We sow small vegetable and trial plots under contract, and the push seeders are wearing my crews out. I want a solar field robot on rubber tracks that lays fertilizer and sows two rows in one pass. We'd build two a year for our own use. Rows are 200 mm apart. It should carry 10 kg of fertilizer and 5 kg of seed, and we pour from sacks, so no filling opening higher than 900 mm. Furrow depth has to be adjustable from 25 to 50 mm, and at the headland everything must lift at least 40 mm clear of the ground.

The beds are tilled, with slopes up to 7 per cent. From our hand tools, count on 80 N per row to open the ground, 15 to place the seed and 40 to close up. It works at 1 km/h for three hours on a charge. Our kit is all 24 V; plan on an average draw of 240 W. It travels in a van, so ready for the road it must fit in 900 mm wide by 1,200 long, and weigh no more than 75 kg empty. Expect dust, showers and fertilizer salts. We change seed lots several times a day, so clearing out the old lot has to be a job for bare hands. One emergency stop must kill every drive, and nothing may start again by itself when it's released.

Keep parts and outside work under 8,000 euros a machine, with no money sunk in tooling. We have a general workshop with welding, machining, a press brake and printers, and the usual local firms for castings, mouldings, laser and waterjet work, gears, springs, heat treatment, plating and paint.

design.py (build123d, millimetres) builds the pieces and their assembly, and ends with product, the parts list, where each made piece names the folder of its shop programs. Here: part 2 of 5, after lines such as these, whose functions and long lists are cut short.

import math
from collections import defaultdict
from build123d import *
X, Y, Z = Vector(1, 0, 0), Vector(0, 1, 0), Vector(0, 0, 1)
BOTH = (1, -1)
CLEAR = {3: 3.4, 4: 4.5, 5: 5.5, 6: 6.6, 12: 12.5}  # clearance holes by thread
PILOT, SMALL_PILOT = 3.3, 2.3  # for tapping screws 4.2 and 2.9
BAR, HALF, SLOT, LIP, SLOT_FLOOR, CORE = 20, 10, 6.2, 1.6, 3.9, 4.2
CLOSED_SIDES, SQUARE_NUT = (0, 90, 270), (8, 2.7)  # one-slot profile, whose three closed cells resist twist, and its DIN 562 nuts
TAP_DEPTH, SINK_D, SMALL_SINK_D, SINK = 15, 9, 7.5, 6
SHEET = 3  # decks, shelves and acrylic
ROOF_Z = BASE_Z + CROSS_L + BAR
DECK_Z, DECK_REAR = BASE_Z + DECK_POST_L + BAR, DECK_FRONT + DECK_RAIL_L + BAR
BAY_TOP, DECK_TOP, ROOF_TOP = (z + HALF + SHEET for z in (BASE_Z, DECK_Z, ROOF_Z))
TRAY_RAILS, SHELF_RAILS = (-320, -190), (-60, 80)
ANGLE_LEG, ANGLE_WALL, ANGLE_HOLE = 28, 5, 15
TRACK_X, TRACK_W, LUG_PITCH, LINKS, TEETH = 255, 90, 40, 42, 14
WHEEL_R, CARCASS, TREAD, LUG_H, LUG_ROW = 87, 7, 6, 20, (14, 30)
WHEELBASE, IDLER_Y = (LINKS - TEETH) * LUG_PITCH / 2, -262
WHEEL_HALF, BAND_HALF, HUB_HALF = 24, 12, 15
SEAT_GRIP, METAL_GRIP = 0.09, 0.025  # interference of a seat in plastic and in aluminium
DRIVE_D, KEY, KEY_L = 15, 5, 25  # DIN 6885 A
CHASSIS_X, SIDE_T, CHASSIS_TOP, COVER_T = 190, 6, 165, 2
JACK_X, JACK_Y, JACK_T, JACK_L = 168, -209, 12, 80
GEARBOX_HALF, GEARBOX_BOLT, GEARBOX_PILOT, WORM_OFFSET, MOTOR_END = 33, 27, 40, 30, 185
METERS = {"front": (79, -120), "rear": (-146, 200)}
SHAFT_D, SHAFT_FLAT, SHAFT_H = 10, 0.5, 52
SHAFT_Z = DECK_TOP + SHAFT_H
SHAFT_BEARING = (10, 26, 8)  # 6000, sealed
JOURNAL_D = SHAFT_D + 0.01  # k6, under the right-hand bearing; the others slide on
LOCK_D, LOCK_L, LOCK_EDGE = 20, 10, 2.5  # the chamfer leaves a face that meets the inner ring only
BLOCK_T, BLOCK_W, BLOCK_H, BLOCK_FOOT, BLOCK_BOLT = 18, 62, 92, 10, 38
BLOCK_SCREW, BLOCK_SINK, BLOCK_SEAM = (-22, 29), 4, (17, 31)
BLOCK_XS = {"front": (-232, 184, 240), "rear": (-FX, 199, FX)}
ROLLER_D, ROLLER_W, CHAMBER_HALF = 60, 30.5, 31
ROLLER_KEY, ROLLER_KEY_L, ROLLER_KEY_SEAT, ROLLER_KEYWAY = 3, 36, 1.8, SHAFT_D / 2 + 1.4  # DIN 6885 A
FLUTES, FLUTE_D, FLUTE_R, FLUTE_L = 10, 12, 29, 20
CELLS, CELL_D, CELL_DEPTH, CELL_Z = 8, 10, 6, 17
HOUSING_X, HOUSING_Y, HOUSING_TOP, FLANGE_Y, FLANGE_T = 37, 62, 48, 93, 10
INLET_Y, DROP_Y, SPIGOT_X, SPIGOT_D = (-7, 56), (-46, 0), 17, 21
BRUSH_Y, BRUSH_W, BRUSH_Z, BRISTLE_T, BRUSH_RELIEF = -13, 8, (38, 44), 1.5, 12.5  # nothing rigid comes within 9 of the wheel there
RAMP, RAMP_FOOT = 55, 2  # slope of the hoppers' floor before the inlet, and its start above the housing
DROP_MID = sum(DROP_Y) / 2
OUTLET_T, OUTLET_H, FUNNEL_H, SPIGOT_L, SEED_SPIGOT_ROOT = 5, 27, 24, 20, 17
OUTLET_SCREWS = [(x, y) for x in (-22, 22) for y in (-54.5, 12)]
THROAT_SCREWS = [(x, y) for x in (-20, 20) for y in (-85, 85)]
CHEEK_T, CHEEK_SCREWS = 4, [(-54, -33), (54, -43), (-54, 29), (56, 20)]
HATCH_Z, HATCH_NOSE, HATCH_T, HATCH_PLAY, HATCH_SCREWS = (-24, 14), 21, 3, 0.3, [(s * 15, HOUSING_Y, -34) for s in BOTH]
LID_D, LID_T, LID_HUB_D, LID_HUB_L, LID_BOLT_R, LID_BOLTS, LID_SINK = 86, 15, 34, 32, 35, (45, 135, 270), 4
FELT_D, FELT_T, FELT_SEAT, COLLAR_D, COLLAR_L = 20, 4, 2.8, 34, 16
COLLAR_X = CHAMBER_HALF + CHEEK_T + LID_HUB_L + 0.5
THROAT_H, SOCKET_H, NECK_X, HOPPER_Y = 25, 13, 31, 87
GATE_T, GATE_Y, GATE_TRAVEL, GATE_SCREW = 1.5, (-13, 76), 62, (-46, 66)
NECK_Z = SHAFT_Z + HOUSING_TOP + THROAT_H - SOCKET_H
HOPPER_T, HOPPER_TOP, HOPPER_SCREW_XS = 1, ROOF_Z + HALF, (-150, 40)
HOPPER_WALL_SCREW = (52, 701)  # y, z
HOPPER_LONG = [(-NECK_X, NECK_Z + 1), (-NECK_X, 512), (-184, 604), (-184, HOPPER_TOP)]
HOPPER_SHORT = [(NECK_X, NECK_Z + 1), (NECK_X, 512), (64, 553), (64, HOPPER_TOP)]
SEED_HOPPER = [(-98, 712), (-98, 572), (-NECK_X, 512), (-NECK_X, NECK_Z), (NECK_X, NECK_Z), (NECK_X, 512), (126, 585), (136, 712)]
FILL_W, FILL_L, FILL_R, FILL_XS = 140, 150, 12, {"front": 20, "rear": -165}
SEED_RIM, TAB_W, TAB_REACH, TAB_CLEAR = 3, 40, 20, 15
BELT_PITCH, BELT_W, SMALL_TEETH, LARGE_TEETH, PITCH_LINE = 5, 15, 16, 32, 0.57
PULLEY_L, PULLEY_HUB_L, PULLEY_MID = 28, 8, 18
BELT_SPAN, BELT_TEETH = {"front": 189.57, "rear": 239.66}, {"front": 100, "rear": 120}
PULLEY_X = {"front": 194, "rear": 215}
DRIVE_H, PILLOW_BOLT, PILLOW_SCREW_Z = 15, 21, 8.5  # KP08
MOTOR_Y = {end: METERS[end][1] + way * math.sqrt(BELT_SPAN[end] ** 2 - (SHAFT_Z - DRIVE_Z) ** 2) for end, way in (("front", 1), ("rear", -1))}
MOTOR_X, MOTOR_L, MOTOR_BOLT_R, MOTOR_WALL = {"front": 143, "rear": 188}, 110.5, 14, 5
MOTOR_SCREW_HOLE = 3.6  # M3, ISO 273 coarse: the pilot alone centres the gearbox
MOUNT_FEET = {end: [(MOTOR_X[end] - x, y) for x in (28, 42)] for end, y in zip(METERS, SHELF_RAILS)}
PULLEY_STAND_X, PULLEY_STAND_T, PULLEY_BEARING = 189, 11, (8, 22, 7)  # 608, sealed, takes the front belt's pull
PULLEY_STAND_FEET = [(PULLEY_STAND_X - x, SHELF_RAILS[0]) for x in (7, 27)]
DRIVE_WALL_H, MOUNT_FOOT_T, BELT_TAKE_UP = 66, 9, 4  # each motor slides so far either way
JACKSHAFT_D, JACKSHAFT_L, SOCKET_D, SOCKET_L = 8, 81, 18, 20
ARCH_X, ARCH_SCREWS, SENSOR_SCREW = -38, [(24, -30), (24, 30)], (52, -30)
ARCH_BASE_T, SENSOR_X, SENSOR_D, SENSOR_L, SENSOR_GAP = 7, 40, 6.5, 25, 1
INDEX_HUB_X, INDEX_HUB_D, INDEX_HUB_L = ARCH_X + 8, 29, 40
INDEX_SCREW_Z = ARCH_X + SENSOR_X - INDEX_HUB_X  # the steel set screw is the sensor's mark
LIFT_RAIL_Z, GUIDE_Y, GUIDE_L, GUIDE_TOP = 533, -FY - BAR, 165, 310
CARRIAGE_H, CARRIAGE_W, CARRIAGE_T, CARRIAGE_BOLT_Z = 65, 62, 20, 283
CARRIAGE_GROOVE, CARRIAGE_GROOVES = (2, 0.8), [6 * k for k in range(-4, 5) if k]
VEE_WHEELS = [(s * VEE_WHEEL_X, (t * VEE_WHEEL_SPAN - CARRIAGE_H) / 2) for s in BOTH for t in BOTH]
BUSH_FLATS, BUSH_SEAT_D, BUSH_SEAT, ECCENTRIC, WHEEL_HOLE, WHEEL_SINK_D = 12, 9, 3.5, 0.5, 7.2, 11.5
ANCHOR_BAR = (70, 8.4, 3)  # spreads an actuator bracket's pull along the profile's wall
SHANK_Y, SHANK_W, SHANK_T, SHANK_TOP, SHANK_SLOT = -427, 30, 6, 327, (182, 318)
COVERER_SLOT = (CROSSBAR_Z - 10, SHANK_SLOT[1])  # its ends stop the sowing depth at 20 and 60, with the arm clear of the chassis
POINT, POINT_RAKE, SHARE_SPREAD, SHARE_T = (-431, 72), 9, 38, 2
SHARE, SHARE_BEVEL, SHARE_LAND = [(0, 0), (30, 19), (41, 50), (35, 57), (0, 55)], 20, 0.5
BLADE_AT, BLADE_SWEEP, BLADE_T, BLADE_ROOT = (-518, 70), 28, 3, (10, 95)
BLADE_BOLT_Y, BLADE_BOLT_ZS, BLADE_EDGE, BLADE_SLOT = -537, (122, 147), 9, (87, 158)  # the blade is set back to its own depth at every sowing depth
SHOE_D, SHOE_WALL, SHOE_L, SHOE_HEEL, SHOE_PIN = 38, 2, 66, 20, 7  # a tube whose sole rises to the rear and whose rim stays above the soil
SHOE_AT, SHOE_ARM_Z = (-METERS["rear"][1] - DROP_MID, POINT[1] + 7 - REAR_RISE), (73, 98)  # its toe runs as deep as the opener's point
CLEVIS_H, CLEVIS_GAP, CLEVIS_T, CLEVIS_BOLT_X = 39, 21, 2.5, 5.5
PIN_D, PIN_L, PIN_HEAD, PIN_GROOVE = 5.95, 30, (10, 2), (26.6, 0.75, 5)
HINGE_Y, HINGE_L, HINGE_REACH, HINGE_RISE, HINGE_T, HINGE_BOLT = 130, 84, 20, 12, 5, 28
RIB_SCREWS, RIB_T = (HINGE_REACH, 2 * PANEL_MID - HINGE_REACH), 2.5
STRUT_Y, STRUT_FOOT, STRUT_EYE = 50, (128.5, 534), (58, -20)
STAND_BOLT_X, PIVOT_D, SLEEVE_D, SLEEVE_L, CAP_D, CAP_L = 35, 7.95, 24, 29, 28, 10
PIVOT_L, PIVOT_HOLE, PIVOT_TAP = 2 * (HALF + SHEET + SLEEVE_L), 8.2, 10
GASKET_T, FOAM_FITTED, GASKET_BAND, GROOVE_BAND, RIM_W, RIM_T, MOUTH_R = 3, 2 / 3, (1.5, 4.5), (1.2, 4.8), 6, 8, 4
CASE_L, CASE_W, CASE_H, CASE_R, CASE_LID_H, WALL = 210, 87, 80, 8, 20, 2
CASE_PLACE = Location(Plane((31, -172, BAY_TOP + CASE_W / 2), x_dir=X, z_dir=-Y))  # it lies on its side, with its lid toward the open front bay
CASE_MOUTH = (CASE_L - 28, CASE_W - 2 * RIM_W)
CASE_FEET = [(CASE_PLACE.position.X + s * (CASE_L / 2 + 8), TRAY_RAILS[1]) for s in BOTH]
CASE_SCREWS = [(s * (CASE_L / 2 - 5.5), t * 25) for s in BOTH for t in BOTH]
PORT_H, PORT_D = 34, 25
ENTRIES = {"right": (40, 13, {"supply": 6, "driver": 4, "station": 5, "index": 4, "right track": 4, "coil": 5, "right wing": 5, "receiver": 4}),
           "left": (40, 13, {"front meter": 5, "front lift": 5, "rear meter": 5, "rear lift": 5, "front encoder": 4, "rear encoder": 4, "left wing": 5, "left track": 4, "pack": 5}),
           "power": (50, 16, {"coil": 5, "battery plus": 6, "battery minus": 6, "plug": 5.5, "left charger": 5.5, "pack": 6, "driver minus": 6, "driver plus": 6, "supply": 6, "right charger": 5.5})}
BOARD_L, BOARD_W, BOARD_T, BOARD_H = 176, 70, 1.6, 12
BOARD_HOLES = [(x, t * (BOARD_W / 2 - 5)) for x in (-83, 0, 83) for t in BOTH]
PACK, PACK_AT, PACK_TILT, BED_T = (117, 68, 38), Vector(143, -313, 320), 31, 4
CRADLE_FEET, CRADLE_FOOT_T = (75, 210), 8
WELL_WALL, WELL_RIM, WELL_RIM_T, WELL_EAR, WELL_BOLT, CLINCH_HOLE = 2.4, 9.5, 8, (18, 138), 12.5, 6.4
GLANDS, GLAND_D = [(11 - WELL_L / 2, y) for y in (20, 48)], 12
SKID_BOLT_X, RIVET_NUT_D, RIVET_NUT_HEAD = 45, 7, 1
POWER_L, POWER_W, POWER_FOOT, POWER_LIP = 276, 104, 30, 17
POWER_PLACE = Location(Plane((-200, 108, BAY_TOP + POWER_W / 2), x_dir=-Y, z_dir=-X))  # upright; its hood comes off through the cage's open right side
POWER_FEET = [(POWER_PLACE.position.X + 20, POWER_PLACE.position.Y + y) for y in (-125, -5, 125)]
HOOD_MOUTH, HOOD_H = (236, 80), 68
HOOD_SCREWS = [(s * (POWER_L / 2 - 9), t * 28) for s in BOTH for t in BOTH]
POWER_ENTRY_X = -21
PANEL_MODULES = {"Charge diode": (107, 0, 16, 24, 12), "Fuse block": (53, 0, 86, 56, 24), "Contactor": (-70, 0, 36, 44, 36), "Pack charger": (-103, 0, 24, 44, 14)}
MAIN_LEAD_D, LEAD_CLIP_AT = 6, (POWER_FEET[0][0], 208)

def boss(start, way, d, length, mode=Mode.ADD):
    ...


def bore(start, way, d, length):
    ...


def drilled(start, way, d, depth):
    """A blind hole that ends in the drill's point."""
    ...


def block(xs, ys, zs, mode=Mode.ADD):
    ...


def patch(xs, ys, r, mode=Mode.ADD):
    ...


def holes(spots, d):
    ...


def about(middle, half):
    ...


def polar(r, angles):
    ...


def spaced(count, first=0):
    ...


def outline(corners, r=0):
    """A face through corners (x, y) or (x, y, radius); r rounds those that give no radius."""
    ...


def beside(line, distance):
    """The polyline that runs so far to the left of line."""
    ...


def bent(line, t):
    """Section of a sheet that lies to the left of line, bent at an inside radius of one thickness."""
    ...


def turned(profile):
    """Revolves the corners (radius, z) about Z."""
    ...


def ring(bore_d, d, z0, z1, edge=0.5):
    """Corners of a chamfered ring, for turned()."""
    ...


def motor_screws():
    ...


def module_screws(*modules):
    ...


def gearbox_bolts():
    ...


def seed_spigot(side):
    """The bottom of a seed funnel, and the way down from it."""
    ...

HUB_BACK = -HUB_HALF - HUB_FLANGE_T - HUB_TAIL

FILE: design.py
# ---------------------------------------------------------------- hoppers and meters

def make_hopper_end():
    with BuildPart() as plate:
        with BuildSketch():
            add(outline(HOPPER_LONG[::-1] + HOPPER_SHORT, HOPPER_T))
            holes([(x, ROOF_Z) for x in HOPPER_SCREW_XS], CLEAR[5])
        extrude(amount=HOPPER_T)
    return plate.part


def hopper_wall(line, screws=()):
    with BuildPart() as wall:
        extrude(bent(line, HOPPER_T), amount=HOPPER_Y - HOPPER_T, both=True)
        for y, z in screws:
            bore((line[-1][0], z, -y), -X, CLEAR[5], HOPPER_T)
    return wall.part


def make_hopper_long_wall():
    return hopper_wall(HOPPER_LONG[::-1])


def make_hopper_short_wall():
    return hopper_wall(HOPPER_SHORT, [HOPPER_WALL_SCREW])


RAMP_PLANE = Plane((0, INLET_Y[0], SHAFT_Z + HOUSING_TOP + RAMP_FOOT), x_dir=-X, z_dir=Z.rotate(Axis.X, -RAMP))  # its y runs up the slope


def ramp_y(z):
    return INLET_Y[0] - (z - RAMP_PLANE.origin.Z) / math.tan(math.radians(RAMP))


def make_hopper_baffle():  # carries the throat's ramp on up to the front wall
    rise, run = math.sin(math.radians(RAMP)), math.cos(math.radians(RAMP))
    low, high = (NECK_Z + 1 - RAMP_PLANE.origin.Z) / rise, (HOPPER_Y + INLET_Y[0] - HOPPER_T * (1 + rise)) / run
    long, short = ([(-x, (z - RAMP_PLANE.origin.Z + HOPPER_T * run) / rise) for x, z in beside(line, HOPPER_T)[1:3]] for line in (HOPPER_LONG[::-1], HOPPER_SHORT))
    (x1, y1), (x0, y0) = long
    with BuildPart() as baffle:
        with BuildSketch():
            add(outline([(x0 + (x1 - x0) * (high - y0) / (y1 - y0), high, 1), (x0, y0), (x0, low), (-x0, low), short[0], (*short[1], 3), (short[1][0], high)]))
        extrude(amount=HOPPER_T)
    return baffle.part


def make_seed_hopper():
    inside = beside(SEED_HOPPER[:4], WALL) + beside(SEED_HOPPER[4:], WALL)
    (left, top), (right, _) = SEED_HOPPER[0], SEED_HOPPER[-1]
    with BuildPart(mode=Mode.PRIVATE) as room:
        extrude(Plane.XZ * outline([(inside[0][0], top + 1), *inside[1:-1], (inside[-1][0], top + 1)]), amount=HOPPER_Y - WALL, both=True)
        with BuildSketch(RAMP_PLANE):  # leaves a baffle that carries the throat's ramp on up
            Rectangle(4 * HOPPER_Y, 4 * HOPPER_Y)
        extrude(amount=-WALL, mode=Mode.SUBTRACT)
    with BuildPart() as hopper:
        extrude(Plane.XZ * outline(SEED_HOPPER), amount=HOPPER_Y, both=True)
        for down, over in ((8, -1), (WALL, SEED_RIM), (0, SEED_RIM)):  # stiffening rim
            with BuildSketch(Plane(((left + right) / 2, 0, top - down))):
                Rectangle(right - left + 2 * over, 2 * (HOPPER_Y + over))
        loft(ruled=True)
        add(room.part, mode=Mode.SUBTRACT)
    return hopper.part


def make_filling_neck():  # shuts the seed hopper's top, and steadies it in the roof's opening
    (left, rim), (right, _), x = SEED_HOPPER[0], SEED_HOPPER[-1], FILL_XS["rear"] - METERS["rear"][0]

    def section(z, over):
        with BuildSketch(Plane((x, 0, z)), mode=Mode.PRIVATE) as opening:
            RectangleRounded(FILL_W + 2 * over, FILL_L + 2 * over, FILL_R + over)
        return opening.sketch

    with BuildPart() as neck:
        block((left - SEED_RIM, right + SEED_RIM), about(0, HOPPER_Y + SEED_RIM), (rim, rim + WALL))
        extrude(section(rim, WALL), amount=ROOF_TOP - rim)
        loft([section(ROOF_TOP - SHEET - down, WALL + over) for down, over in ((8, -1), (2, 3), (0, 3))], ruled=True)  # a shoulder under the roof
        extrude(section(rim, 0), amount=ROOF_TOP - rim, mode=Mode.SUBTRACT)
    return neck.part


def make_throat():
    seat, inner_x, inner_y = THROAT_H - SOCKET_H, NECK_X - 2.5, HOPPER_Y - 2.5
    run = inner_y - 1.5 - INLET_Y[1]
    with BuildPart() as throat:
        block(about(0, HOUSING_X - 2), about(0, FLANGE_Y - 2), (0, THROAT_H))
        for y in range(-90, 91, 20):  # ribs
            block(about(0, HOUSING_X), about(y, 1), (0, THROAT_H))
        block((GATE_SCREW[0] - 7, 0), about(GATE_SCREW[1], 8), (0, 9))  # ear for the gate's thumb screw
        block(about(0, NECK_X + 0.2), about(0, HOPPER_Y + 0.2), (seat, THROAT_H), Mode.SUBTRACT)
        block(about(0, inner_x), (INLET_Y[1], inner_y), (seat, RAMP_FOOT + run))
        with BuildSketch(Plane.YZ):  # ramps down to the inlet, the rear one at 45 degrees
            add(outline([(INLET_Y[0], 0), (INLET_Y[1], 0), (INLET_Y[1], RAMP_FOOT), (INLET_Y[1] + run, RAMP_FOOT + run), (ramp_y(NECK_Z), RAMP_FOOT + run), (ramp_y(NECK_Z), seat), (INLET_Y[0], RAMP_FOOT)]))
        extrude(amount=inner_x, both=True, mode=Mode.SUBTRACT)
        for x, y in THROAT_SCREWS:
            bore((x, y, 0), Z, PILOT, 10.5)
        bore((*GATE_SCREW, 0), Z, 5, 9)
    return throat.part


def meter_chamber():  # wheel chamber, filling side, and delivery side with the room in which the bristles give way
    r, roof = ROLLER_D / 2, BRUSH_Z[0]
    with BuildSketch(Plane.YZ, mode=Mode.PRIVATE) as chamber:
        Circle(r + 0.5)
        add(outline([(INLET_Y[0], HOUSING_TOP), (INLET_Y[0], 0), (r - 2, 0), (INLET_Y[1], 28), (INLET_Y[1], HOUSING_TOP)]))
        add(outline([(DROP_Y[0], -SHAFT_H), (DROP_Y[1], -SHAFT_H), (DROP_Y[1], roof), (BRUSH_Y - BRUSH_RELIEF, roof), (DROP_Y[0], 17)]))
    return chamber.sketch


def make_meter_housing():
    (roof, back), seat = BRUSH_Z, about(BRUSH_Y, BRUSH_W / 2 + 0.2)
    with BuildPart() as housing:
        block((-HOUSING_X, CHAMBER_HALF), about(0, HOUSING_Y), (-SHAFT_H, HOUSING_TOP))
        block((-HOUSING_X, CHAMBER_HALF + CHEEK_T), about(0, FLANGE_Y), (HOUSING_TOP - FLANGE_T, HOUSING_TOP))
        extrude(meter_chamber(), amount=CHAMBER_HALF, both=True, mode=Mode.SUBTRACT)
        block(about(0, CHAMBER_HALF), (0, HOUSING_Y), HATCH_Z, Mode.SUBTRACT)  # clean-out opening
        for spot in HATCH_SCREWS:
            bore(spot, -Y, 5, 8)
        block((-CHAMBER_HALF - CHEEK_T, HOUSING_X), seat, (roof, back + 0.2), Mode.SUBTRACT)  # the brush's back rests in the wall and on the cheek
        block((-HOUSING_X, CHAMBER_HALF + 1.4), (GATE_Y[0] - 0.3, GATE_Y[1] + 0.3), (HOUSING_TOP - GATE_T - 0.4, HOUSING_TOP), Mode.SUBTRACT)
        bore(X * -HOUSING_X, X, SHAFT_D + 0.8, 10)
        for x, y in OUTLET_SCREWS:
            bore((x, y, -SHAFT_H), Z, PILOT, 13)
        for x, y in THROAT_SCREWS:
            bore((x, y, HOUSING_TOP), -Z, CLEAR[4], FLANGE_T)
        for y, z in CHEEK_SCREWS:
            bore((CHAMBER_HALF, y, z), -X, PILOT, 12)
        for y, z in polar(LID_BOLT_R, LID_BOLTS):  # room for the tips of the cover's screws
            bore((CHAMBER_HALF, y, z), -X, 8, 2)
    return housing.part


def make_meter_hatch():  # the floor of the filling side: with the gate shut it is drawn out, the rest runs off and both wheels lie open
    low, high = HATCH_Z
    with BuildPart() as hatch:
        block(about(0, CHAMBER_HALF - HATCH_PLAY), (HATCH_NOSE, HOUSING_Y), (low + HATCH_PLAY, high - HATCH_PLAY))
        extrude(meter_chamber(), amount=CHAMBER_HALF, both=True, mode=Mode.SUBTRACT)
        with BuildSketch(Plane.XZ.offset(-HOUSING_Y)):  # the flange stands out past the closed side, as a grip
            patch((-HOUSING_X - 10, CHAMBER_HALF), (low - 18, high + 5), 3)
            holes([(x, z) for x, _, z in HATCH_SCREWS], CLEAR[4])
        extrude(amount=-HATCH_T)
    return hatch.part


def make_meter_cheek():
    with BuildPart() as cheek:
        with BuildSketch():
            patch(about(0, HOUSING_Y), (0.5 - SHAFT_H, HOUSING_TOP - FLANGE_T - 0.3), 2)
            holes([(0, 0)], ROLLER_D + 1)  # the wheels come out through it
            holes(CHEEK_SCREWS, CLEAR[4])
            holes(polar(LID_BOLT_R, LID_BOLTS), 4)
        extrude(amount=CHEEK_T)
    return cheek.part


COVER_SPIGOT = [(ROLLER_D / 2 - 0.2, -CHEEK_T), (ROLLER_D / 2 + 0.3, 0.5 - CHEEK_T), (ROLLER_D / 2 + 0.3, 0)]  # closes the wheel chamber
COVER_OUTSIDE = [(LID_D / 2, 0), (LID_D / 2, LID_T, 4), (LID_HUB_D / 2, LID_T, 2), (LID_HUB_D / 2, LID_HUB_L, 1)]


def make_meter_cover():
    r = SHAFT_D / 2 + 0.5
    with BuildPart() as cover:
        turned([(r, FELT_SEAT - CHEEK_T), (FELT_D / 2, FELT_SEAT - CHEEK_T), (FELT_D / 2, -CHEEK_T), *COVER_SPIGOT, *COVER_OUTSIDE, (r, LID_HUB_L)])
        for x, y in polar(LID_BOLT_R, LID_BOLTS):
            bore((x, y, 0), Z, CLEAR[4], LID_T)
            bore((x, y, LID_T), -Z, SMALL_SINK_D, LID_SINK)
    return cover.part


def make_shaft_collar():
    with BuildPart() as collar:
        turned(ring(SHAFT_D, COLLAR_D, 0, COLLAR_L, 1))
        bore(Z * COLLAR_L / 2, X, 5, COLLAR_D)
    return collar.part


def make_lock_collar():
    with BuildPart() as collar:
        turned(ring(SHAFT_D, LOCK_D, 0, LOCK_L, LOCK_EDGE))
        bore(Z * LOCK_L / 2, X, 4, LOCK_D)
    return collar.part


def make_fluted_wheel():
    with BuildPart() as wheel:
        turned(ring(SHAFT_D, ROLLER_D, 0, ROLLER_W))
        with BuildSketch(Plane.XY.offset(ROLLER_W)):
            with PolarLocations(FLUTE_R + FLUTE_D / 2, FLUTES):
                SlotCenterToCenter(FLUTE_D, FLUTE_D)
        extrude(amount=-FLUTE_L, mode=Mode.SUBTRACT)
        block((0, ROLLER_KEYWAY), about(0, ROLLER_KEY / 2), (0, ROLLER_W), Mode.SUBTRACT)
    return wheel.part


def make_seed_wheel():
    with BuildPart() as wheel:
        turned(ring(SHAFT_D, ROLLER_D, 0, ROLLER_W))
        for x, y in polar(ROLLER_D / 2, spaced(CELLS)):
            drilled((x, y, CELL_Z), (-x, -y, 0), CELL_D, CELL_DEPTH)
        block((0, ROLLER_KEYWAY), about(0, ROLLER_KEY / 2), (0, ROLLER_W), Mode.SUBTRACT)
    return wheel.part


GATE = [(GATE_SCREW[0] - GATE_TRAVEL - 14, 12), (GATE_SCREW[0] - GATE_TRAVEL - 14, 0), (-CHAMBER_HALF + 1, 0)]  # x, z when open


def gate_slot():
    with BuildSketch(mode=Mode.PRIVATE) as slot:
        with Locations((GATE_SCREW[0] - GATE_TRAVEL / 2, GATE_SCREW[1])):
            SlotOverall(GATE_TRAVEL + 4.1, CLEAR[4])
    return slot.sketch


def make_gate():
    with BuildPart() as gate:
        extrude(Plane.XZ.offset(-GATE_Y[1]) * bent(GATE, GATE_T), amount=GATE_Y[1] - GATE_Y[0])
        extrude(gate_slot(), amount=GATE_T, mode=Mode.SUBTRACT)
    return gate.part


def meter_outlet(ways, root):
    r, length = SPIGOT_D / 2 + 0.2, root + SPIGOT_L  # each spigot stretches its hose
    spigots = [(Vector(s * SPIGOT_X, DROP_MID, -FUNNEL_H), way) for s, way in zip(BOTH, ways)]
    with BuildPart() as outlet:
        with BuildSketch():
            patch(about(0, HOUSING_X - 2), (-HOUSING_Y, 20), 4)
            holes(OUTLET_SCREWS, CLEAR[4])
        extrude(amount=-OUTLET_T)
        block(about(0, HOUSING_X - 2), (DROP_Y[0] - 3, DROP_Y[1] + 3), (-OUTLET_H, 0))
        for start, way in spigots:
            section = Plane.XZ * outline([(0, -8), (r, -8), (r, length - 0.6), (r - 0.6, length), (0, length)])
            revolve(Plane(start, z_dir=way) * section, Axis(start, way))
        for start, way in spigots:  # a funnel for each row
            with BuildSketch(Plane(start + Z * FUNNEL_H)):
                RectangleRounded(2 * SPIGOT_X - 2, DROP_Y[1] - DROP_Y[0], 2)
            with BuildSketch(Plane(start)):
                RectangleRounded(SPIGOT_D - 5, SPIGOT_D - 5, 7.5)
            loft(mode=Mode.SUBTRACT)
            bore(start - way * 9, way, SPIGOT_D - 4, length + 9)
    return outlet.part


def make_meter_outlet():
    return meter_outlet((-Z, -Z), OUTLET_H - FUNNEL_H)


def make_seed_outlet():
    return meter_outlet([seed_spigot(s)[1] for s in BOTH], SEED_SPIGOT_ROOT)


def block_seats(end):
    """Place of each block along its shaft, and the way that its seat faces; the collars there hold the shaft both ways."""
    return list(zip(BLOCK_XS[end], (1, -1, 1)))


def shaft_flats(end):
    """Stretches of the shaft that are flatted for set screws."""
    x = METERS[end][0]
    locks = [about(u + s * (BLOCK_T / 2 + 6), 5.5) for u, s in block_seats(end)]
    return [about(x + COLLAR_X + COLLAR_L / 2, 6), about(PULLEY_X[end] + PULLEY_HUB_L / 2, 8), *locks]


def meter_shaft(ends, journal, key, flats):
    (z0, z1), r, seat = ends, SHAFT_D / 2, JOURNAL_D / 2
    with BuildPart() as shaft:
        turned([(0, z0), (r - 0.5, z0), (seat, z0 + 0.5), (seat, journal - 0.5), (r, journal), (r, z1 - 0.5), (r - 0.5, z1), (0, z1)])
        for zs in flats:
            block((SHAFT_D / 2 - SHAFT_FLAT, SHAFT_D), about(0, SHAFT_D), zs, Mode.SUBTRACT)
        with BuildSketch(Plane((r - ROLLER_KEY_SEAT, 0, key), x_dir=Z, z_dir=X)):
            SlotOverall(ROLLER_KEY_L, ROLLER_KEY)
        extrude(amount=ROLLER_KEY, mode=Mode.SUBTRACT)
    return shaft.part


SHAFTS = {"front": ((-246, 268), BLOCK_XS["front"][0] + BLOCK_T / 2, METERS["front"][0], shaft_flats("front") + [about(INDEX_HUB_X + INDEX_SCREW_Z, 8)]),
          "rear": ((-272, 280), BLOCK_XS["rear"][0] + BLOCK_T / 2, METERS["rear"][0], shaft_flats("rear"))}


def make_front_shaft():
    return meter_shaft(*SHAFTS["front"])


def make_rear_shaft():
    return meter_shaft(*SHAFTS["rear"])


def bearing_block(seat):
    _, d, width = SHAFT_BEARING
    w, foot, top = BLOCK_W / 2, BLOCK_BOLT + 9, BLOCK_H - SHAFT_H
    half = [(foot, -SHAFT_H, 1), (foot, BLOCK_FOOT - SHAFT_H, 2), (w, BLOCK_FOOT - SHAFT_H, 2), (w, top, 3)]
    with BuildPart() as stand:
        extrude(outline(half + [(-x, y, r) for x, y, r in half[::-1]]), amount=BLOCK_T / 2, both=True)
        bore(Z * -BLOCK_T / 2, Z, d - 5, BLOCK_T)
        bore(Z * seat * BLOCK_T / 2, Z * -seat, d - SEAT_GRIP, width)
        chamfer(stand.edges().filter_by(GeomType.CIRCLE).group_by(Axis((0, 0, 0), Z * seat))[-1].sort_by(SortBy.RADIUS)[-1], 0.5)
        bore((*BLOCK_SCREW, BLOCK_T / 2), -Z, CLEAR[5], BLOCK_T)  # spare fixing screw
        bore((*BLOCK_SCREW, BLOCK_T / 2), -Z, 10, BLOCK_SINK)
        block(about(0, 0.6), BLOCK_SEAM, about(BLOCK_T / 2, 0.6), Mode.SUBTRACT)
        for s in BOTH:
            bore((s * BLOCK_BOLT, -SHAFT_H, 0), Y, CLEAR[5], BLOCK_FOOT)
    return stand.part


def make_bearing_block():
    return bearing_block(1)


def make_middle_bearing_block():
    return bearing_block(-1)


def make_sensor_arch():
    def arch(inset):
        return Plane.YZ * outline([(inset - 47, 0), (47 - inset, 0), (30 - inset, BLOCK_H - inset, 30 - inset), (inset - 30, BLOCK_H - inset, 30 - inset)])

    with BuildPart() as stand:
        extrude(arch(0), amount=14)
        extrude(arch(4).moved(Pos(4, 0, 0)), amount=10, mode=Mode.SUBTRACT)
        block((0, 76), about(0, 47), (0, ARCH_BASE_T))
        bore(Z * SHAFT_H, X, SHAFT_D + 2, 4)
        for x, y in ARCH_SCREWS + [SENSOR_SCREW]:
            bore((x, y, 0), Z, CLEAR[3], ARCH_BASE_T)
    return stand.part


def make_sensor_post():
    x, y = SENSOR_SCREW
    with BuildPart() as post:
        with BuildSketch(Plane.XZ.offset(-y)):
            add(outline([(SENSOR_X - 7, 0), (x + 12, 0), (x + 12, 5), (SENSOR_X + 7, 5), (SENSOR_X + 7, 58, 5), (SENSOR_X - 7, 58, 5)]))
            holes([(SENSOR_X, SHAFT_H - ARCH_BASE_T)], SENSOR_D + 0.2)
        extrude(amount=9, both=True)
        bore((x, y, 0), Z, CLEAR[3], 5)
    return post.part


def make_index_hub():
    with BuildPart() as hub:
        turned(ring(SHAFT_D, INDEX_HUB_D, 0, INDEX_HUB_L, 1))
        bore(Z * INDEX_SCREW_Z, X, 5, INDEX_HUB_D)
    return hub.part


def drive_wall(rail, height):
    """Half the width at the shaft and the toe beyond the rail, both toward the rail, and the outline of an upright wall."""
    half, toe = math.copysign(21, rail), rail + math.copysign(12, rail)
    return half, toe, Plane.YZ * outline([(-half, 0), (toe, 0), (toe, 12), (half / 2, height, 12), (-half, height, 12)])


def take_up_slots(bolts):
    with BuildSketch(mode=Mode.PRIVATE) as slots:
        with Locations(*bolts):
            SlotCenterToCenter(2 * BELT_TAKE_UP, CLEAR[5], rotation=90)
    extrude(slots.sketch, amount=MOUNT_FOOT_T, mode=Mode.SUBTRACT)

def motor_mount(end, height):
    """Origin on the shelf, under the motor's face; the slots in its foot tension the belt."""
    bolts = [(x - MOTOR_X[end], y - MOTOR_Y[end]) for x, y in MOUNT_FEET[end]]
    back, rail = bolts[-1]
    half, toe, wall = drive_wall(rail, height)
    with BuildPart() as mount:
        extrude(wall, amount=MOTOR_WALL)
        with BuildSketch(Plane.YZ):  # foot, and a saddle round the gearbox
            add(outline([(-half, 0), (toe, 0), (toe, MOUNT_FOOT_T), (half, MOUNT_FOOT_T), (half, 38, 14), (-half, 38, 14)]))
            holes([(0, DRIVE_H)], 36.6)
            Rectangle(30, 2 * DRIVE_H, mode=Mode.SUBTRACT)
        extrude(amount=back - 8)
        bore(Z * DRIVE_H, X, 22.2, MOTOR_WALL)
        for y, z in motor_screws():
            bore((0, y, DRIVE_H + z), X, MOTOR_SCREW_HOLE, MOTOR_WALL)
        take_up_slots(bolts)
    return mount.part


def make_pulley_stand():
    bolts = [(x - PULLEY_STAND_X, y - MOTOR_Y["front"]) for x, y in PULLEY_STAND_FEET]
    (back, rail), (_, d, width) = bolts[-1], PULLEY_BEARING
    half, toe, wall = drive_wall(rail, DRIVE_WALL_H)
    with BuildPart() as stand:
        extrude(wall, amount=PULLEY_STAND_T)
        block((back - 8, 0), (half, toe), (0, MOUNT_FOOT_T))
        bore(Z * DRIVE_H, X, d - 4, PULLEY_STAND_T)
        bore(Z * DRIVE_H, X, d - SEAT_GRIP, width)
        with Locations(Plane(Z * DRIVE_H + X * 0.25, z_dir=-X)):
            Cone((d - SEAT_GRIP) / 2, d / 2 + 0.5, 0.5, mode=Mode.SUBTRACT)
        take_up_slots(bolts)
    return stand.part


def make_front_motor_mount():
    return motor_mount("front", 44)


def make_rear_motor_mount():
    return motor_mount("rear", DRIVE_WALL_H)


JACKSHAFT = [(SOCKET_D / 2 - 0.5, 0), (SOCKET_D / 2, 0.5), (SOCKET_D / 2, SOCKET_L), (JACKSHAFT_D / 2, SOCKET_L), (JACKSHAFT_D / 2, JACKSHAFT_L - 0.5), (JACKSHAFT_D / 2 - 0.5, JACKSHAFT_L)]
JACKSHAFT_GAP, SOCKET_DEPTH, SOCKET_SCREW_Z = MOTOR_WALL + 1, 14.5, 7
JACKSHAFT_FLATS = [(SOCKET_L + 1, SOCKET_L + 9), (JACKSHAFT_L - 9.5, JACKSHAFT_L - 1.5)]


def make_jackshaft():
    with BuildPart() as shaft:
        turned([(0, 0), *JACKSHAFT, (0, JACKSHAFT_L)])
        bore((0, 0, 0), Z, 8, SOCKET_DEPTH)
        bore(Z * SOCKET_SCREW_Z, X, 5, SOCKET_D)
        for zs in JACKSHAFT_FLATS:
            block((JACKSHAFT_D / 2 - 1, JACKSHAFT_D), about(0, JACKSHAFT_D), zs, Mode.SUBTRACT)
    return shaft.part


# ---------------------------------------------------------------- tools

CARRIAGE_FRONT, CARRIAGE_BOLT_X = SHANK_Y + SHANK_W / 2 - GUIDE_Y, SHANK_T / 2 + ANGLE_HOLE


def make_carriage():
    """Origin in the middle of its top. The wheels' bushes are seated in its back; two of them are eccentric, and press the wheels on the guide."""
    front, (width, depth) = -CARRIAGE_T / 2, CARRIAGE_GROOVE
    with BuildPart() as carriage:
        block(about(0, CARRIAGE_W / 2), about(0, CARRIAGE_T / 2), (-CARRIAGE_H, 0))
        for x in CARRIAGE_GROOVES:
            block(about(x, width / 2), about(front, depth), (-CARRIAGE_H, 0), Mode.SUBTRACT)
        for x, z in VEE_WHEELS:
            bore((x, front, z), Y, WHEEL_HOLE, CARRIAGE_T)
            bore((x, front, z), Y, WHEEL_SINK_D, SINK)
            bore((x, -front, z), -Y, BUSH_SEAT_D, BUSH_SEAT)
        for x in about(0, CARRIAGE_BOLT_X):
            bore((x, front, CARRIAGE_BOLT_Z - GUIDE_TOP), Y, 5, CARRIAGE_T)
    return carriage.part


def make_anchor_bar():
    with BuildPart() as bar:
        with BuildSketch():
            RectangleRounded(*ANCHOR_BAR[:2], 2)
            holes([(s * CLEVIS_BOLT_X, 0) for s in BOTH], 5)
        extrude(amount=ANCHOR_BAR[2])
    return bar.part


def shank(slot, foot):
    front, back = about(SHANK_Y, SHANK_W / 2)
    with BuildPart() as part:
        with BuildSketch():
            add(outline([(back, SHANK_TOP, SHANK_W / 2), (front, SHANK_TOP, SHANK_W / 2), *foot(front, back)]))
            with Locations((SHANK_Y, sum(slot) / 2)):  # sets the furrow's depth, to 60
                SlotOverall(slot[1] - slot[0], 6, rotation=90, mode=Mode.SUBTRACT)
        extrude(amount=SHANK_T)
    return part.part


def make_opener_shank():
    y, z = POINT
    return shank(SHANK_SLOT, lambda front, back: [(front, 160, 40), (y + 3, 104, 40), (y - 3, z - 3, 1.5), (y + 17, z + 20, 4), (back + 6, 128, 10), (back, 150, 20)])


def make_coverer_shank():
    (low, high), shoe, (tail, neck), top = SHOE_ARM_Z, SHOE_AT[0] - SHOE_D / 2, about(BLADE_BOLT_Y, BLADE_EDGE), BLADE_BOLT_ZS[1] + BLADE_EDGE
    blade_arm = [(neck, 136, 6), (neck, top, 4), (tail, top, 4), (tail, 108, 4)]
    shoe_arm = [(shoe, low), (shoe, high)]  # reaches forward under the chassis
    blank = shank(COVERER_SLOT, lambda front, back: [(front, 150, 20), *blade_arm, (front, 121, 10), (front, low, 30), *shoe_arm, (back, high, 12)])
    with BuildPart() as coverer:
        add(blank)
        for z in BLADE_BOLT_ZS:
            bore((BLADE_BOLT_Y, z, 0), Z, CLEAR[5], SHANK_T)
    return coverer.part


def make_seed_shoe():  # holds the furrow open where the seed lands
    with BuildPart() as shoe:
        with BuildSketch():
            Circle(SHOE_D / 2)
            holes([(0, 0)], SHOE_D - 2 * SHOE_WALL)
        extrude(amount=SHOE_L, both=True)
        split(bisect_by=Plane((0, 0, 0), z_dir=Z.rotate(Axis.X, -SHOE_HEEL)))
        bore((0, -SHOE_D / 2, SHOE_L - SHOE_PIN), Y, 4, SHOE_D)
    return shoe.part


def make_left_share():
    (x0, y0), (x1, y1) = SHARE[:2]
    inward = Z.cross(Vector(x1 - x0, y1 - y0)).normalized()
    with BuildPart() as share:
        extrude(outline(SHARE), amount=SHARE_T)
        split(bisect_by=Plane((x0, y0, SHARE_LAND), z_dir=Z - inward * math.tan(math.radians(SHARE_BEVEL))), keep=Keep.BOTTOM)
    return share.part


def make_right_share():
    with BuildPart() as share:
        mirror(make_left_share(), Plane.YZ)
    return share.part


def make_covering_blade():
    with BuildPart() as blade:
        extrude(outline([(0, BLADE_ROOT[0], 2), (120, 0, 15), (120, 142, 4), (80, 132, 30), (0, BLADE_ROOT[1], 2)]), amount=BLADE_T)
    return blade.part


def make_blade_lug():
    (y, z), (low, high) = BLADE_AT, BLADE_SLOT
    with BuildPart() as lug:
        with BuildSketch():
            patch((BLADE_BOLT_Y - BLADE_EDGE, y + 6), (z + BLADE_ROOT[0], z + BLADE_ROOT[1]), 2)
            with Locations((BLADE_BOLT_Y, (low + high) / 2)):
                SlotOverall(high - low, CLEAR[5], rotation=90, mode=Mode.SUBTRACT)
        extrude(amount=BLADE_T)
    return lug.part


def make_clevis_pin():
    (head_d, head_t), (groove, width, groove_d), r = PIN_HEAD, PIN_GROOVE, PIN_D / 2
    with BuildPart() as pin:
        turned([(0, -head_t), (head_d / 2, -head_t), (head_d / 2, 0), (r, 0), (r, groove), (groove_d / 2, groove), (groove_d / 2, groove + width), (r, groove + width), (r, PIN_L - 0.6), (r - 0.6, PIN_L), (0, PIN_L)])
    return pin.part


# ---------------------------------------------------------------- wings

def make_strut_plate():
    x, z = STRUT_FOOT
    half = [(48, DECK_Z - HALF, 3), (48, DECK_Z + 14, 10), (34, 420, 30), (40, z - 34, 25), (x + 12, z - 11, 11), (x + 12, z + 12, 11)]
    with BuildPart() as plate:
        with BuildSketch():
            add(outline(half + [(-u, v, r) for u, v, r in half[::-1]]))
            holes([(s * STAND_BOLT_X, DECK_Z) for s in BOTH], CLEAR[5])
            holes([(s * x, z) for s in BOTH], PIVOT_HOLE)
        extrude(amount=SHEET)
    return plate.part


def make_pivot_pin():
    with BuildPart() as pin:
        turned(ring(0, PIVOT_D, -PIVOT_L / 2, PIVOT_L / 2))
        for s in BOTH:
            bore(Z * s * PIVOT_L / 2, Z * -s, 4, PIVOT_TAP)
    return pin.part


def make_pivot_sleeve():
    with BuildPart() as sleeve:
        turned(ring(PIVOT_HOLE, SLEEVE_D, 0, SLEEVE_L))
    return sleeve.part


def make_pivot_cap():
    with BuildPart() as cap:
        turned(ring(CLEAR[4], CAP_D, 0, CAP_L, 1.5))
        bore(Z * CAP_L, -Z, SMALL_SINK_D, CAP_L / 2)
    return cap.part


RIB_SPAN = (RIB_SCREWS[0] - 10, RIB_SCREWS[1] + 10)


def make_rib_web():
    with BuildPart() as web:
        with BuildSketch():
            patch(RIB_SPAN, about(0, CLEVIS_GAP / 2 + RIB_T + 1), 1)
            holes([(x, 0) for x in RIB_SCREWS], CLEAR[5])
        extrude(amount=RIB_T)
    return web.part


def make_rib_cheek():
    (x, z), (start, _), end, top = STRUT_EYE, RIB_SPAN, RIB_SCREWS[1] - 15, HINGE_RISE - RIB_T
    with BuildPart() as cheek:
        with BuildSketch():
            add(outline([(start, top), (start, 0, 1), (26, 0, 5), (x - 7, z - 10, 9), (x + 14, z - 10, 9), (130, -12, 30), (end, 0, 2), (end, top)]))
            holes([STRUT_EYE], 6.2)
        extrude(amount=RIB_T)
    return cheek.part


# ---------------------------------------------------------------- housings of the electrics

def round_mouth(mouth, band):
    """The strip round a housing's mouth, between two distances from it."""
    with BuildSketch(mode=Mode.PRIVATE) as strip:
        for offset, mode in zip(band[::-1], (Mode.ADD, Mode.SUBTRACT)):
            RectangleRounded(mouth[0] + 2 * offset, mouth[1] + 2 * offset, MOUTH_R + offset, mode=mode)
    return strip.sketch


def make_control_case():
    room = (CASE_L - 2 * WALL, CASE_W - 2 * WALL, CASE_R - WALL)
    with BuildPart() as case:
        with BuildSketch():
            RectangleRounded(CASE_L, CASE_W, CASE_R)
        extrude(amount=CASE_H)
        for z, size in ((WALL, room), (CASE_H - 22, room), (CASE_H - 10, (*CASE_MOUTH, MOUTH_R)), (CASE_H, (*CASE_MOUTH, MOUTH_R))):  # the wall thickens to a land for the gasket
            with BuildSketch(Plane.XY.offset(z)):
                RectangleRounded(*size)
        loft(ruled=True, mode=Mode.SUBTRACT)
        for x, y in CASE_SCREWS:
            bore((x, y, CASE_H), -Z, 5, 10)
        for x, y in BOARD_HOLES:
            boss((x, y, 0), Z, 7, BOARD_H)
            bore((x, y, BOARD_H), -Z, SMALL_PILOT, 9.5)
        for s, (x, y) in zip(BOTH, CASE_FEET):  # ears, and the holes of the cable entries
            foot = Vector(x - CASE_PLACE.position.X, -CASE_W / 2, CASE_PLACE.position.Y - y)
            block((s * (CASE_L / 2 - WALL), foot.X + s * 7), (foot.Y, foot.Y + 4), (0, foot.Z + 9))
            block((s * (CASE_L / 2 - CASE_R), s * CASE_L / 2), (foot.Y, foot.Y + CASE_R), (0, foot.Z + 9))
            bore(foot, Y, CLEAR[5], 4)
            bore((s * CASE_L / 2, 0, PORT_H), X * -s, ENTRIES["left"][0], WALL)
    return case.part


def make_case_lid():
    with BuildPart() as lid:
        with BuildSketch():
            RectangleRounded(CASE_L, CASE_W, CASE_R)
            holes(CASE_SCREWS, CLEAR[4])
        extrude(amount=RIM_T)
        with BuildSketch(Plane.XY.offset(RIM_T)):
            RectangleRounded(CASE_L, CASE_W, CASE_R)
        extrude(amount=CASE_LID_H - RIM_T)
        fillet(lid.edges().group_by(Axis.Z)[-1], CASE_R - 1)
        with BuildSketch():
            RectangleRounded(*CASE_MOUTH, MOUTH_R)
        extrude(amount=CASE_LID_H - WALL, mode=Mode.SUBTRACT)
        extrude(round_mouth(CASE_MOUTH, GROOVE_BAND), amount=GASKET_T * FOAM_FITTED, mode=Mode.SUBTRACT)
        with BuildSketch(Plane.XY.offset(RIM_T)):  # notches for the screws' heads
            for x, y in CASE_SCREWS:
                patch((x - math.copysign(4.5, x), x + math.copysign(12, x)), about(y, 4.5), 4)
        extrude(amount=CASE_LID_H, mode=Mode.SUBTRACT)
    return lid.part


def make_controller_board():
    with BuildPart() as board:
        with BuildSketch():
            Rectangle(BOARD_L, BOARD_W)
            holes(BOARD_HOLES, 3.2)
        extrude(amount=BOARD_T)
    return board.part


POWER_PANEL = [(SHEET - POWER_W / 2, -POWER_FOOT), (SHEET - POWER_W / 2, -SHEET), (POWER_W / 2 - SHEET, -SHEET), (POWER_W / 2 - SHEET, -POWER_LIP)]  # y, z


def make_power_panel():  # carries the fuses, the contactor and every cable, so that the hood comes off bare
    with BuildPart() as panel:
        extrude(Plane.YZ * bent(POWER_PANEL, SHEET), amount=POWER_L / 2, both=True)
        for spots, d in ((HOOD_SCREWS, CLINCH_HOLE), (module_screws(*PANEL_MODULES.values()), 3), ([(POWER_ENTRY_X, 0)], ENTRIES["power"][0])):
            for x, y in spots:
                bore((x, y, 0), -Z, d, SHEET)
        for x, y in POWER_FEET + [LEAD_CLIP_AT]:
            bore((POWER_PLACE.inverse() * Pos(x, y, BAY_TOP)).position, Y, CLEAR[5], SHEET)
    return panel.part


def make_power_hood():
    length, width = HOOD_MOUTH
    with BuildPart() as hood:
        with BuildSketch():
            RectangleRounded(length + 2 * WALL, width + 2 * WALL, MOUTH_R + WALL)
        extrude(amount=HOOD_H)
        with BuildSketch():
            RectangleRounded(POWER_L, width + 2 * RIM_W, 6)
            holes(HOOD_SCREWS, CLEAR[5])
        extrude(amount=RIM_T)
        with BuildSketch():
            RectangleRounded(length, width, MOUTH_R)
        extrude(amount=HOOD_H - WALL, mode=Mode.SUBTRACT)
        extrude(round_mouth(HOOD_MOUTH, GROOVE_BAND), amount=GASKET_T * FOAM_FITTED, mode=Mode.SUBTRACT)
    return hood.part


PACK_PLACE = Pos(PACK_AT) * Rot(0, -PACK_TILT, 0)


def make_pack_cradle():
    def bed(along, up):
        p = (PACK_PLACE * Pos(along, 0, up)).position
        return p.X, p.Z

    end = PACK[0] / 2 + 0.2
    with BuildPart() as cradle:
        with BuildSketch(Plane.XZ):
            add(outline([bed(-end - BED_T, -BED_T), bed(end + BED_T, -BED_T), bed(end + BED_T, 8 - BED_T * math.tan(math.radians(PACK_TILT))), bed(end, 8), bed(end, 0), bed(-end, 0), bed(-end, 10), bed(-end - BED_T, 10)]))
        extrude(amount=PACK[1] / 2, both=True)
        with BuildSketch(Plane.XZ.offset(-PACK[1] / 2)):
            for along, foot in zip((-50, 42), CRADLE_FEET):
                x, z = bed(along, -BED_T / 2)
                way = math.copysign(1, foot - x)
                add(outline([bed(along - way * 4, -BED_T / 2), (x - way * 4, BAY_TOP), (foot + way * 9, BAY_TOP), (foot + way * 9, BAY_TOP + CRADLE_FOOT_T), (x + way * 4, BAY_TOP + CRADLE_FOOT_T, 5), bed(along + way * 4, -BED_T / 2)]))
        extrude(amount=PACK[1] / 2 + PACK_AT.Y - TRAY_RAILS[0] + HALF)
        for x in CRADLE_FEET:
            bore((x, TRAY_RAILS[0] - PACK_AT.Y, BAY_TOP), Z, CLEAR[5], CRADLE_FOOT_T)
    return cradle.part


# ---------------------------------------------------------------- standard parts

def hexagon(z, across_flats, height, mode=Mode.ADD):
    with BuildSketch(Plane.XY.offset(z), mode=Mode.PRIVATE) as section:
        RegularPolygon(across_flats / 2, 6, major_radius=False)
    extrude(section.sketch, amount=height, mode=mode)


def shank_corners(d, length):
    return [(0, -length), (d / 2 - 0.5, -length), (d / 2, 0.5 - length)]


def make_cap_screw(d, length):
    head, key = {3: (5.5, 2.5), 4: (7, 3), 5: (8.5, 4), 6: (10, 5)}[d]
    with BuildPart() as screw:
        turned([*shank_corners(d, length), (d / 2, 0), (head / 2, 0), (head / 2, d - 0.4), (head / 2 - 0.4, d), (0, d)])
        hexagon(d, key, -0.55 * d, Mode.SUBTRACT)
    return screw.part


def make_button_screw(length):
    with BuildPart() as screw:
        turned([*shank_corners(5, length), (2.5, 0), (4.75, 0), (4.75, 0.5), (3, 2.75, 2), (0, 2.75)])
        hexagon(2.75, 3, -1.7, Mode.SUBTRACT)
    return screw.part


def make_flanged_screw():
    with BuildPart() as screw:
        turned([*shank_corners(5, 8), (2.5, 0), (5.9, 0), (5.9, 1), (4.5, 1), (3, 2.75, 2), (0, 2.75)])
        hexagon(2.75, 3, -1.7, Mode.SUBTRACT)
    return screw.part


def make_countersunk_screw():
    with BuildPart() as screw:
        turned([*shank_corners(5, 16), (2.5, -3.1), (5.6, 0), (0, 0)])
        hexagon(0, 3, -2.2, Mode.SUBTRACT)
    return screw.part


def make_set_screw(d, length):
    with BuildPart() as screw:
        turned([*shank_corners(d, length), (d / 2, 0), (0, 0)])
        hexagon(0, d / 2, -0.4 * length, Mode.SUBTRACT)
    return screw.part


def make_tapping_screw(d, length):
    head, height = 0.95 * d, 0.83 * d
    with BuildPart() as screw:
        turned([(0, -length), (0.1 * d, -length), (d / 2, 0.8 * d - length), (d / 2, 0), (head, 0), (head, height, 0.4 * d), (0, height)])
        for xs, ys in ((about(0, d / 2), about(0, 0.4)), (about(0, 0.4), about(0, d / 2))):
            block(xs, ys, (height / 2, height), Mode.SUBTRACT)
    return screw.part


def make_jack_bolt():
    with BuildPart() as bolt:
        turned([*shank_corners(8, JACK_L), (4, 0), (0, 0)])
        hexagon(0, 13, 5.3)
    return bolt.part


def make_thumb_screw():
    with BuildPart() as screw:
        turned([*shank_corners(4, 8), (2, 0), (4, 0), (4, 6), (8, 6), (8, 9.5), (0, 9.5)])
        with Locations((0, 0, 7.75)), PolarLocations(8, 24):
            Box(0.6, 0.6, 3.5, rotation=(0, 0, 45), mode=Mode.SUBTRACT)
    return screw.part


def make_nut(d, across_flats, height, collar=0):
    with BuildPart() as nut:
        hexagon(0, across_flats, height)
        if collar:
            boss(Z * height, Z, 0.88 * across_flats, collar)
        bore((0, 0, 0), Z, d, height + collar)
    return nut.part


def make_square_nut():
    side, height = SQUARE_NUT
    with BuildPart() as nut:
        block(about(0, side / 2), about(0, side / 2), (0, height))
        bore((0, 0, 0), Z, 5, height)
    return nut.part


def make_rivet_nut():  # without the collar that setting folds behind the wall
    with BuildPart() as nut:
        turned([(2.5, -12), (RIVET_NUT_D / 2 - 0.4, -12), (RIVET_NUT_D / 2, -11.6), (RIVET_NUT_D / 2, 0), (5, 0), (5, RIVET_NUT_HEAD), (2.8, RIVET_NUT_HEAD), (2.8, -6.5), (2.5, -6.5)])
    return nut.part


def make_plain_ring(bore_d, d, length):
    with BuildPart() as part:
        turned([(bore_d / 2, 0), (d / 2, 0), (d / 2, length), (bore_d / 2, length)])
    return part.part


def make_rod(d, length):
    with BuildPart() as rod:
        boss((0, 0, 0), Z, d, length)
    return rod.part


def make_insert(d, length):
    with BuildPart() as insert:
        turned(ring(d, d + 1, -length, 0, 0.1))
    return insert.part


def make_clinch_nut():
    with BuildPart() as nut:
        turned([(2.5, -0.9), (CLINCH_HOLE / 2, -0.9), (CLINCH_HOLE / 2, 0), (4.35, 0), (4.35, 2), (2.5, 2)])
    return nut.part


def make_gland():  # body, sealing ring and dome nut as one
    with BuildPart() as gland:
        turned([(0, -7), (GLAND_D / 2, -7), (GLAND_D / 2, 0), (7.2, 0), (7.2, 21, 3), (0, 21)])
        for z, height in ((1, 4), (6, 7)):
            hexagon(z, 15, height)
        bore(Z * -7, Z, 6, 28)
    return gland.part


def make_inner_ring(bore_d, d, width):
    return make_plain_ring(bore_d, bore_d + 0.32 * (d - bore_d), width)


def make_outer_ring(bore_d, d, width):
    with BuildPart() as part:
        turned(ring(bore_d + 0.32 * (d - bore_d) + 0.1, d, 0, width, 0.3))
    return part.part


def make_e_clip():
    with BuildPart() as clip:
        with BuildSketch():
            Circle(5.5)
            holes([(0, 0)], PIN_GROOVE[2])
            Polygon((0, -2.1), (2, -2.1), (6, -2.8), (6, 2.8), (2, 2.1), (0, 2.1), align=None, mode=Mode.SUBTRACT)
        extrude(amount=0.7)
    return clip.part


def make_key(size, length):
    with BuildPart() as key:
        with BuildSketch():
            SlotOverall(length, size)
        extrude(amount=size)
    return key.part


def make_hammer_nut():  # without the leaf spring that keeps it in its place in the slot
    with BuildPart() as nut:
        turned([(2.5, -3.1), (4, -3.1), (5, -2.1), (5, 0), (3, 0), (3, 1.3), (2.5, 1.3)])
        Box(5.8, 10, 10, mode=Mode.INTERSECT)
    return nut.part


CUBE_WALL = 4


def make_corner_cube():
    with BuildPart() as cube:
        Box(BAR, BAR, BAR)
        chamfer(cube.edges(), 0.8)
        for way in (X, Y, Z):
            bore(way * -HALF, way, 11.6, BAR - CUBE_WALL)
            bore(way * -HALF, way, 5.4, BAR)
            with Locations(Plane(way * (HALF - CUBE_WALL), z_dir=way)):
                Cone(5.6, 2.5, 3.1, align=(Align.CENTER, Align.CENTER, Align.MIN), mode=Mode.SUBTRACT)
    return cube.part


def make_angle_bracket():
    with BuildPart() as bracket:
        extrude(Plane.XZ * outline([(0, 0), (ANGLE_LEG, 0), (ANGLE_LEG, ANGLE_WALL), (ANGLE_WALL, ANGLE_LEG), (0, ANGLE_LEG)]), amount=HALF, both=True)
        block((ANGLE_WALL, ANGLE_LEG), about(0, 7.5), (ANGLE_WALL, ANGLE_LEG), Mode.SUBTRACT)
        with BuildSketch(Plane.XY, Plane((0, 0, 0), x_dir=Z, z_dir=X)):
            with Locations(((HALF + ANGLE_HOLE) / 2, 0)):
                SlotCenterToCenter(ANGLE_HOLE - HALF, CLEAR[5])
        extrude(amount=ANGLE_WALL, mode=Mode.SUBTRACT)
    return bracket.part


def make_grommet(t):
    r = PORT_D / 2
    with BuildPart() as grommet:
        turned([(r - 3, 2, 0.8), (r + 3, 2, 0.8), (r + 3, 0), (r, 0), (r, -t), (r + 1.5, -t), (r + 1.5, -t - 0.5), (r - 0.5, -t - 3), (r - 3, -t - 3, 0.8)])
    return grommet.part


def entry_holes(entry):
    _, r, cables = ENTRIES[entry]
    return dict(zip(cables, polar(r, spaced(len(cables)))))


def make_cable_entry(entry, t):
    d, _, cables = ENTRIES[entry]
    with BuildPart() as plate:
        turned([(0, 3), (d / 2 + 2.5, 3, 0.8), (d / 2 + 2.5, 0), (d / 2, 0), (d / 2, -t), (d / 2 + 1.5, -t), (d / 2 + 1.5, -t - 2, 0.8), (0, -t - 2)])
        for name, (x, y) in entry_holes(entry).items():
            bore((x, y, 3), -Z, cables[name], t + 5)
    return plate.part


def make_gasket(mouth):
    with BuildPart() as gasket:
        extrude(round_mouth(mouth, GASKET_BAND), amount=GASKET_T)
    return gasket.part


def make_cable_tie(bundle):
    """A tie drawn tight round the corners of bundle, with its head on the first side."""
    (x0, y0), (x1, _) = bundle[:2]
    with BuildPart() as tie:
        with BuildSketch():
            add(outline(beside(bundle[-1:] + bundle + bundle[:1], -1.1)[1:-1], 1.1))
            patch(about((x0 + x1) / 2, 2.5), (y0 - 4.5, y0 - 0.5), 0.5)
            add(outline(bundle), mode=Mode.SUBTRACT)
        extrude(amount=1.8, both=True)
    return tie.part


# ---------------------------------------------------------------- bought units

def on_loop(s, h, r0, r1, span):
    """The point s along a loop round two wheels (r0 at the origin, r1 at x = span), from the top of the first, and h outside it."""
    a = math.asin((r0 - r1) / span)
    run, wrap = span * math.cos(a), r1 * (math.pi - 2 * a)
    s %= 2 * run + wrap + r0 * (math.pi + 2 * a)
    if s < run:
        return (r0 + h) * math.sin(a) + s * math.cos(a), (r0 + h) * math.cos(a) - s * math.sin(a)
    if s < run + wrap:
        t = math.pi / 2 - a - (s - run) / r1
        return span + (r1 + h) * math.cos(t), (r1 + h) * math.sin(t)
    s -= run + wrap
    if s < run:
        return span + (r1 + h) * math.sin(a) - s * math.cos(a), -(r1 + h) * math.cos(a) - s * math.sin(a)
    t = a - math.pi / 2 - (s - run) / r0
    return (r0 + h) * math.cos(t), (r0 + h) * math.sin(t)


def make_track():
    cord_r = TEETH * LUG_PITCH / math.tau
    inside, outside = WHEEL_R - cord_r, WHEEL_R + CARCASS - cord_r

    def row(count, first, corners):
        pitch = LINKS * LUG_PITCH / count
        return [outline([on_loop(first + k * pitch + u, h, cord_r, cord_r, WHEELBASE) for u, h in corners]) for k in range(count)]

    def cleat(height):
        return [(-7, outside - 1), (7, outside - 1), (5, outside + height), (-5, outside + height)]

    with BuildPart() as track:
        with BuildSketch():
            with Locations((WHEELBASE / 2, 0)):
                SlotCenterToCenter(WHEELBASE, 2 * (WHEEL_R + CARCASS))
                SlotCenterToCenter(WHEELBASE, 2 * WHEEL_R, mode=Mode.SUBTRACT)
        extrude(amount=TRACK_W / 2, both=True)
        extrude(row(2 * LINKS, 0, cleat(TREAD)), amount=15, both=True)
        for s in BOTH:  # staggered shoulder cleats, and the guide lugs
            extrude([f.moved(Pos(0, 0, s * 16)) for f in row(2 * LINKS, LUG_PITCH / 4, cleat(TREAD - 1))], amount=s * (TRACK_W / 2 - 17))
            lugs = row(LINKS, 0, [(-10, inside + 1.5), (10, inside + 1.5), (4, inside - LUG_H), (-4, inside - LUG_H)])
            extrude([f.moved(Pos(0, 0, s * LUG_ROW[0])) for f in lugs], amount=s * (LUG_ROW[1] - LUG_ROW[0]))
    return track.part


def make_track_gearmotor():
    with BuildPart() as unit:
        with BuildSketch(Plane.YZ):
            patch(about(0, 40), (-40, 57), 8)
        extrude(amount=GEARBOX_HALF, both=True)
        boss(X * -(GEARBOX_HALF + 3), X, GEARBOX_PILOT, 2 * GEARBOX_HALF + 6)
        boss(Z * WORM_OFFSET + Y * -40, -Y, 63, MOTOR_END - 60)
        boss(Z * WORM_OFFSET + Y * -40, -Y, 50, MOTOR_END - 40)  # encoder cap
        bore(X * -(GEARBOX_HALF + 3), X, 20.1, 2 * GEARBOX_HALF + 6)
        for s in BOTH:
            for y, z in gearbox_bolts():
                bore((s * GEARBOX_HALF, y, z), X * -s, 6, 14)
    return unit.part


def make_track_shaft():
    """Origin in the track's middle plane."""
    back = CHASSIS_X - 2 * GEARBOX_HALF - TRACK_X
    with BuildPart() as shaft:
        turned([(0, back), (10, back), (10, HUB_BACK), (DRIVE_D / 2, HUB_BACK), (DRIVE_D / 2, HUB_HALF - 1), (DRIVE_D / 2 - 0.5, HUB_HALF - 0.5), (0, HUB_HALF - 0.5)])
        with BuildSketch(Plane((DRIVE_D / 2 - 3, 0, -HUB_HALF), x_dir=Z, z_dir=X)):
            SlotOverall(KEY_L, KEY)
        extrude(amount=KEY, mode=Mode.SUBTRACT)
        bore(Z * HUB_HALF, -Z, 6, 17)
    return shaft.part


def make_meter_gearbox():
    with BuildPart() as box:
        turned(ring(0, 36, -39.5, 0, 0.4))
        boss((0, 0, 0), Z, 22, 2.5)
        bore(Z * 2.5, -Z, 8.2, 9.5)
        for x, y in motor_screws():
            bore((x, y, 0), -Z, 3, 7)
    return box.part


def make_meter_motor():
    with BuildPart() as motor:
        turned(ring(0, 35.8, 14 - MOTOR_L, -39.5, 1))
        boss(Z * -MOTOR_L, Z, 32, 14)  # encoder cap
        block(about(7, 2.5), about(0, 7.5), (-MOTOR_L - 4.5, -MOTOR_L))  # six-way socket
    return motor.part


def make_meter_motor_shaft():
    with BuildPart() as shaft:
        turned(ring(0, 8, -7, 20, 0.4))
        block((3, 5), about(0, 4), (5, 20), Mode.SUBTRACT)
    return shaft.part


def make_pulley(teeth, bore_d, hub_d):
    r = teeth * BELT_PITCH / math.tau - PITCH_LINE
    with BuildPart() as pulley:
        with BuildSketch(Plane.XY.offset(PULLEY_HUB_L)):
            Circle(r)
            with PolarLocations(r, teeth):
                SlotOverall(4.4, 3.3, mode=Mode.SUBTRACT)
        extrude(amount=PULLEY_L - PULLEY_HUB_L)
        for z in (PULLEY_HUB_L, PULLEY_L - 1.5):
            boss(Z * z, Z, round(2 * r + 3.7), 1.5)
        boss((0, 0, 0), Z, hub_d, PULLEY_HUB_L)
        bore((0, 0, 0), Z, bore_d, PULLEY_L)
        bore(Z * PULLEY_HUB_L / 2, X, 4, hub_d)
    return pulley.part


def make_belt(end):
    r0, r1, span = SMALL_TEETH * BELT_PITCH / math.tau, LARGE_TEETH * BELT_PITCH / math.tau, BELT_SPAN[end]
    tooth, back = [(-1.5, 0), (-0.8, 1.9), (0.8, 1.9), (1.5, 0)], 1.2
    top0, top1 = on_loop(0, back, r0, r1, span), on_loop(math.sqrt(span ** 2 - (r1 - r0) ** 2), back, r0, r1, span)
    with BuildPart() as belt:
        with BuildSketch():
            with BuildLine():
                Line(top0, top1)
                ThreePointArc(top1, (span + r1 + back, 0), (top1[0], -top1[1]))
                Line((top1[0], -top1[1]), (top0[0], -top0[1]))
                ThreePointArc((top0[0], -top0[1]), (-r0 - back, 0), top0)
            make_face()
            add(outline([on_loop(k * BELT_PITCH + u, -PITCH_LINE - h, r0, r1, span) for k in range(BELT_TEETH[end]) for u, h in tooth]), mode=Mode.SUBTRACT)
        extrude(amount=BELT_W / 2, both=True)
    return belt.part
